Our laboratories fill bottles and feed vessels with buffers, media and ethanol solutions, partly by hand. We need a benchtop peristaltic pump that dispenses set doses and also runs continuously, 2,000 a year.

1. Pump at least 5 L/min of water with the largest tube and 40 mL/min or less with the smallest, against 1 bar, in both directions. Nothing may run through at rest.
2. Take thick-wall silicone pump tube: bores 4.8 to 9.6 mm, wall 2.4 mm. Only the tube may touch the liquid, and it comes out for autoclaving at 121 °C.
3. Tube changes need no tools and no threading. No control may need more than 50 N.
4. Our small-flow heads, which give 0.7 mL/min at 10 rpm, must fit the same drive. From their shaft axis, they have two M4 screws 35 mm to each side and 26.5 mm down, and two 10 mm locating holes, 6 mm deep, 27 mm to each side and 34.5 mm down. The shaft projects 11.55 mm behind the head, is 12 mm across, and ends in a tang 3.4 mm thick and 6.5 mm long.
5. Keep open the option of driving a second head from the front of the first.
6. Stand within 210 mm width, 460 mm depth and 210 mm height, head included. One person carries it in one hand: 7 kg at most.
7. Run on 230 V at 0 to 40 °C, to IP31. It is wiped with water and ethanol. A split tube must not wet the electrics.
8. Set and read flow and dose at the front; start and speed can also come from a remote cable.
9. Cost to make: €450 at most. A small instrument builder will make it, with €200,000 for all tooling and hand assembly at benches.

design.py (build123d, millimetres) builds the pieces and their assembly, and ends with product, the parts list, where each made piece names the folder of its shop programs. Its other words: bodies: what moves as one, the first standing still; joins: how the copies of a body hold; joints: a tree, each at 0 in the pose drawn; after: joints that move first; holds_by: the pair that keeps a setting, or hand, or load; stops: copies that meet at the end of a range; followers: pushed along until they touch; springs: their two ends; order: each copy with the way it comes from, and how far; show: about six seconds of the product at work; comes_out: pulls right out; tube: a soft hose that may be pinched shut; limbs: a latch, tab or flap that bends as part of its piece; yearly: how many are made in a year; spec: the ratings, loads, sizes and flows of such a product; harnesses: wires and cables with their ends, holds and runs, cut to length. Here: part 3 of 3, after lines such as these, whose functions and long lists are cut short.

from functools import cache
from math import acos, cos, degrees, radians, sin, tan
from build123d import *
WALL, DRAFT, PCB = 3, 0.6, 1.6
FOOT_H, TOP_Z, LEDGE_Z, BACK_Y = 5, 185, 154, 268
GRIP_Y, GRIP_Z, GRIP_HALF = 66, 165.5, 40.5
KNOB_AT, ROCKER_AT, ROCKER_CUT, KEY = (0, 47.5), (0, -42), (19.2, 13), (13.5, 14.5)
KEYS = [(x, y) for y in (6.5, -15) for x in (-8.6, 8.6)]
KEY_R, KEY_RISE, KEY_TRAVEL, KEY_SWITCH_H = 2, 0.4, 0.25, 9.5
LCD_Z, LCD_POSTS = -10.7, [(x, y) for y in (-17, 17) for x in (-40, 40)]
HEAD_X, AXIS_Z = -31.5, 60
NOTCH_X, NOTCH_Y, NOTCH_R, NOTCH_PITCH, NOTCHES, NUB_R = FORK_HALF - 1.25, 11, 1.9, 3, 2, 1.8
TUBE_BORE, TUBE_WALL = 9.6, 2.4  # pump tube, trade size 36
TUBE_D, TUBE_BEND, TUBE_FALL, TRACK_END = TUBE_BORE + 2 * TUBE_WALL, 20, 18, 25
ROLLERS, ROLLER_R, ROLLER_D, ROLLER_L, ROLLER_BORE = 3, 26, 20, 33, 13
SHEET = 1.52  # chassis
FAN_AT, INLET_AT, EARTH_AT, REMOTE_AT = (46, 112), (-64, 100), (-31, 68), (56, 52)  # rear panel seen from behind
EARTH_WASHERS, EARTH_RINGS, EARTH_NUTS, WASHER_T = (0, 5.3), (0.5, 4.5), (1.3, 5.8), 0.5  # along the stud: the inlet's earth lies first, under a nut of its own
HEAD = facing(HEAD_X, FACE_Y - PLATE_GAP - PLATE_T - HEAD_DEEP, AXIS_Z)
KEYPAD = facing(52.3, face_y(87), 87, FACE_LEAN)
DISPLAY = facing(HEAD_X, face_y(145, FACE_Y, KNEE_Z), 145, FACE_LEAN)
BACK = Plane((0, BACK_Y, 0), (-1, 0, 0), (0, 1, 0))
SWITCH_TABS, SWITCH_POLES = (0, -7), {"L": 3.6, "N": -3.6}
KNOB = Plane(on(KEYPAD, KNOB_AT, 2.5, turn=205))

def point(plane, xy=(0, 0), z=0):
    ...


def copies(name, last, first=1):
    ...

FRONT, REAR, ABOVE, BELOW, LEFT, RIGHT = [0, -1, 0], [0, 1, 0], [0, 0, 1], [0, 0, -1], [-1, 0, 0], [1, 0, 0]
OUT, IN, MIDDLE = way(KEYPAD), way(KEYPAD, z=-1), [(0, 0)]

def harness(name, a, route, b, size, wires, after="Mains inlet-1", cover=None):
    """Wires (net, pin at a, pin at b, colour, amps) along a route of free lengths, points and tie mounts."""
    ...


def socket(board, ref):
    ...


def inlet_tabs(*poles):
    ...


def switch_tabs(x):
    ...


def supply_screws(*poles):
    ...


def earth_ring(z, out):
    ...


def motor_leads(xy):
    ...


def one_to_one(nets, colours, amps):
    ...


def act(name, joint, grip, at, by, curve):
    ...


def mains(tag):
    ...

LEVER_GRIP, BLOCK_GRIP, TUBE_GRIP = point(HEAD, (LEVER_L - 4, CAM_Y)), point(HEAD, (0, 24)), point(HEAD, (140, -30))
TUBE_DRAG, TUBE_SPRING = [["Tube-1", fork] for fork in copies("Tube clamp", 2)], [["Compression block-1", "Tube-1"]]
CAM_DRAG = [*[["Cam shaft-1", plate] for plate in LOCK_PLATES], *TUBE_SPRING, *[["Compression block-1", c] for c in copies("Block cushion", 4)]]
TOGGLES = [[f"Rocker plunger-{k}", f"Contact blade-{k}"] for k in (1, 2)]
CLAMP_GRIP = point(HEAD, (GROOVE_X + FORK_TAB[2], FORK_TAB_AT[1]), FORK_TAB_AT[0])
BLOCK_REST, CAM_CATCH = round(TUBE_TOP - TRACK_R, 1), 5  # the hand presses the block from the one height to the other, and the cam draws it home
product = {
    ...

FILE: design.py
    "harnesses": [
        harness("Display", socket("Panel", "J2"), [90, [12, 28, 130]], {"on": "Display module-1", "by": "JST PH 5", "at": point(DISPLAY, (22, 0), LCD_Z - PCB - 6), "out": IN, "row": RIGHT},
                "AWG26", one_to_one("+5V LCD_CLK LCD_DATA LCD_CS GND", "red white yellow green black", 0.05), "Power switch-1"),
        harness("Mains in", inlet_tabs("L", "N"), [110, "Tie mount-5", 110, "Tie mount-3", 80], switch_tabs(SWITCH_TABS[0]), "0.75 mm2", mains(""), cover="sleeve"),
        harness("Mains switched", switch_tabs(SWITCH_TABS[1]), [65, "Tie mount-4", 47], supply_screws("L", "N"), "0.75 mm2", mains("1"), cover="sleeve"),
        harness("Inlet earth", inlet_tabs("PE"), [112, [52, 218, 80]], earth_ring(EARTH_RINGS[0], RIGHT), "0.75 mm2", [("PE", "PE", 1, "green-yellow", 0)]),
        harness("Supply earth", supply_screws("PE"), [125, [26, 95, 42], "Tie mount-7", 95], earth_ring(EARTH_RINGS[1], [-0.8, 0, -0.6]), "0.75 mm2", [("PE", "PE", 1, "green-yellow", 0)], "Earth nut-1"),
        harness("24 V", supply_screws("V+", "V-"), [100, [2, 92, 42], "Tie mount-6", 70], socket("Driver", "J1"), "AWG18", [("VIN", "V+", 1, "red", 5.5), ("GND", "V-", 2, "black", 5.5)], cover="twisted"),
        harness("Motor", motor_leads((-14, 10)), [62], socket("Driver", "J2"), "AWG18", one_to_one("U V W", "yellow red black", 5)),
        harness("Hall sensors", motor_leads((4, 18)), [130], socket("Driver", "J3"), "AWG26", one_to_one("GND HALL1 HALL2 HALL3 +5V", "black yellow green white red", 0.03), cover="sleeve"),
        harness("Panel", socket("Panel", "J1"), [145, [36, 34, 80], "Tie mount-1", 145, [-60, 46, 20], "Tie mount-2", 135, [-76, 160, 40]], socket("Driver", "J4"),
                "AWG24", one_to_one("+5V LINK GND", "red white black", 0.1), cover="sleeve"),
        harness("Fan", {"on": "Fan frame-1", "by": "lead", "at": point(BACK, (FAN_AT[0], FAN_AT[1] - 30), -SHEET - 3), "out": BELOW, "row": RIGHT}, [70], socket("Driver", "J5"),
                "AWG26", one_to_one("+24V GND", "red black", 0.08)),
        harness("Remote", {"on": "Remote socket-1", "by": "solder", "at": point(BACK, REMOTE_AT, -SHEET - 8), "out": FRONT, "row": RIGHT, "pitch": 2.77}, [40], socket("Driver", "J6"),
                "AWG26", one_to_one("X_SPEED X_RUN X_DIR RS_A RS_B GND X_FEED", "white yellow green orange violet black red", 0.01))],
    "spec": {
        "size": [None, None, TOP_Z], "grams": 6000, "volts": 230, "watts": 140, "ip": 31, "rpm": 600, "bar": 1.5,
        "mates": [["Mounting plate-1", "M4"], ["Mounting plate-1", "holes 70"]], "wetted": ["Tube-1"], "meets": ["water", "ethanol", "autoclave"], "range_c": [0, 40],  # only the tube is autoclaved
        "flows": [{"of": "water", "bar": 1.5, "in": point(HEAD, (-154, -32.7)), "out": point(HEAD, (300, TUBE_D / 2 - AXIS_Z), 18.5), "bore": TUBE_BORE}],
        "loads": [{"joint": "rotor", "newton_metres": 1.5}, {"joint": "lever", "newtons": 40}],
        "acts": [
            act("open the cam lever", "lever", "Lever-1", LEVER_GRIP, CAM_DRAG, [[0, 16], [8, 17], [14, 15], [30, 12], [50, 3], [90, -0.5], [150, 0.5], [180, 0.2]]),
            act("lift the block out", "block", "Compression block-1", BLOCK_GRIP, TUBE_SPRING, [[CAM_CATCH, -22], [BLOCK_REST, 1.2], [60, 1.2]]),
            act("take the tube out", "tube", "Tube-1", TUBE_GRIP, TUBE_DRAG, [[0, 24], [9, 34], [16, 6], [22, 0.6], [40, 0.6]]),  # one clamp after the other
            act("set a tube clamp", "clamp 2", "Tube clamp-2", CLAMP_GRIP, [["Tube clamp-2", f"Head housing-{k}"] for k in (1, 2)], [[0, 0], [0.5, 6], [1.5, 2], [2.6, -2], [NOTCH_PITCH, 0]]),
            act("lay the tube in", "tube", "Tube-1", TUBE_GRIP, TUBE_DRAG, [[40, -0.5], [22, -0.5], [12, 38], [7, 24], [0, 30]]),
            act("put the block in", "block", "Compression block-1", BLOCK_GRIP, TUBE_SPRING, [[60, -1.2], [BLOCK_REST, -1.2], [CAM_CATCH, 22]]),
            act("close the cam lever", "lever", "Lever-1", LEVER_GRIP, CAM_DRAG, [[180, 0.2], [150, 2], [100, 5], [60, 7], [30, 17], [14, 15], [6, 10], [0, 6]]),
            act("switch on", "power", "Power rocker-1", point(KEYPAD, (ROCKER_AT[0] + 6, ROCKER_AT[1]), 4.4), [*copies("Rocker spring", 2), *TOGGLES], [[0, 3.3], [10, 2.6], [12, -0.6], [20, -1.2]]),
            act("knob detent", "knob.turn", "Knob-1", point(KNOB, z=10), ["the encoder's own detent spring"], [[0, 0], [5, 12], [13, -6], [18, 0]]),
            act("key press", "button 4", "Key button-4", point(KEYPAD, KEYS[3]), ["the tactile switch's own dome", "the embossed foil over it"], [[0, 0.6], [0.15, 3.2], [0.2, 2.7], [KEY_TRAVEL, 3.8]]),
            {"act": "lift", "mate": "bench", "grip": "Cover-1", "at": [0, GRIP_Y - 8, TOP_Z - 4], "by": [], "curve": [[0, 55], [100, 55]], "source": "worked"}]},
    "show": [*[{"move": {"lever": a, "block": h}, "seconds": 0.4} for a, h in ((60, 0), (120, 4), (180, CAM_CATCH), (180, 40), (180, CAM_CATCH), (120, 4), (60, 0), (0, 0))],
             {"light": True, "seconds": 0.3}, {"move": {"knob.turn": 180}, "seconds": 0.6}, {"move": {"button 4": KEY_TRAVEL}, "seconds": 0.15}, {"move": {"button 4": 0}, "seconds": 0.15},
             {"move": {"rotor": 720, "fan": 1440, **{f"roller {k}": -720 * (2 * ROLLER_R / ROLLER_D + 1) for k in (1, 2, 3)}}, "seconds": 3, "steady": True}],
}
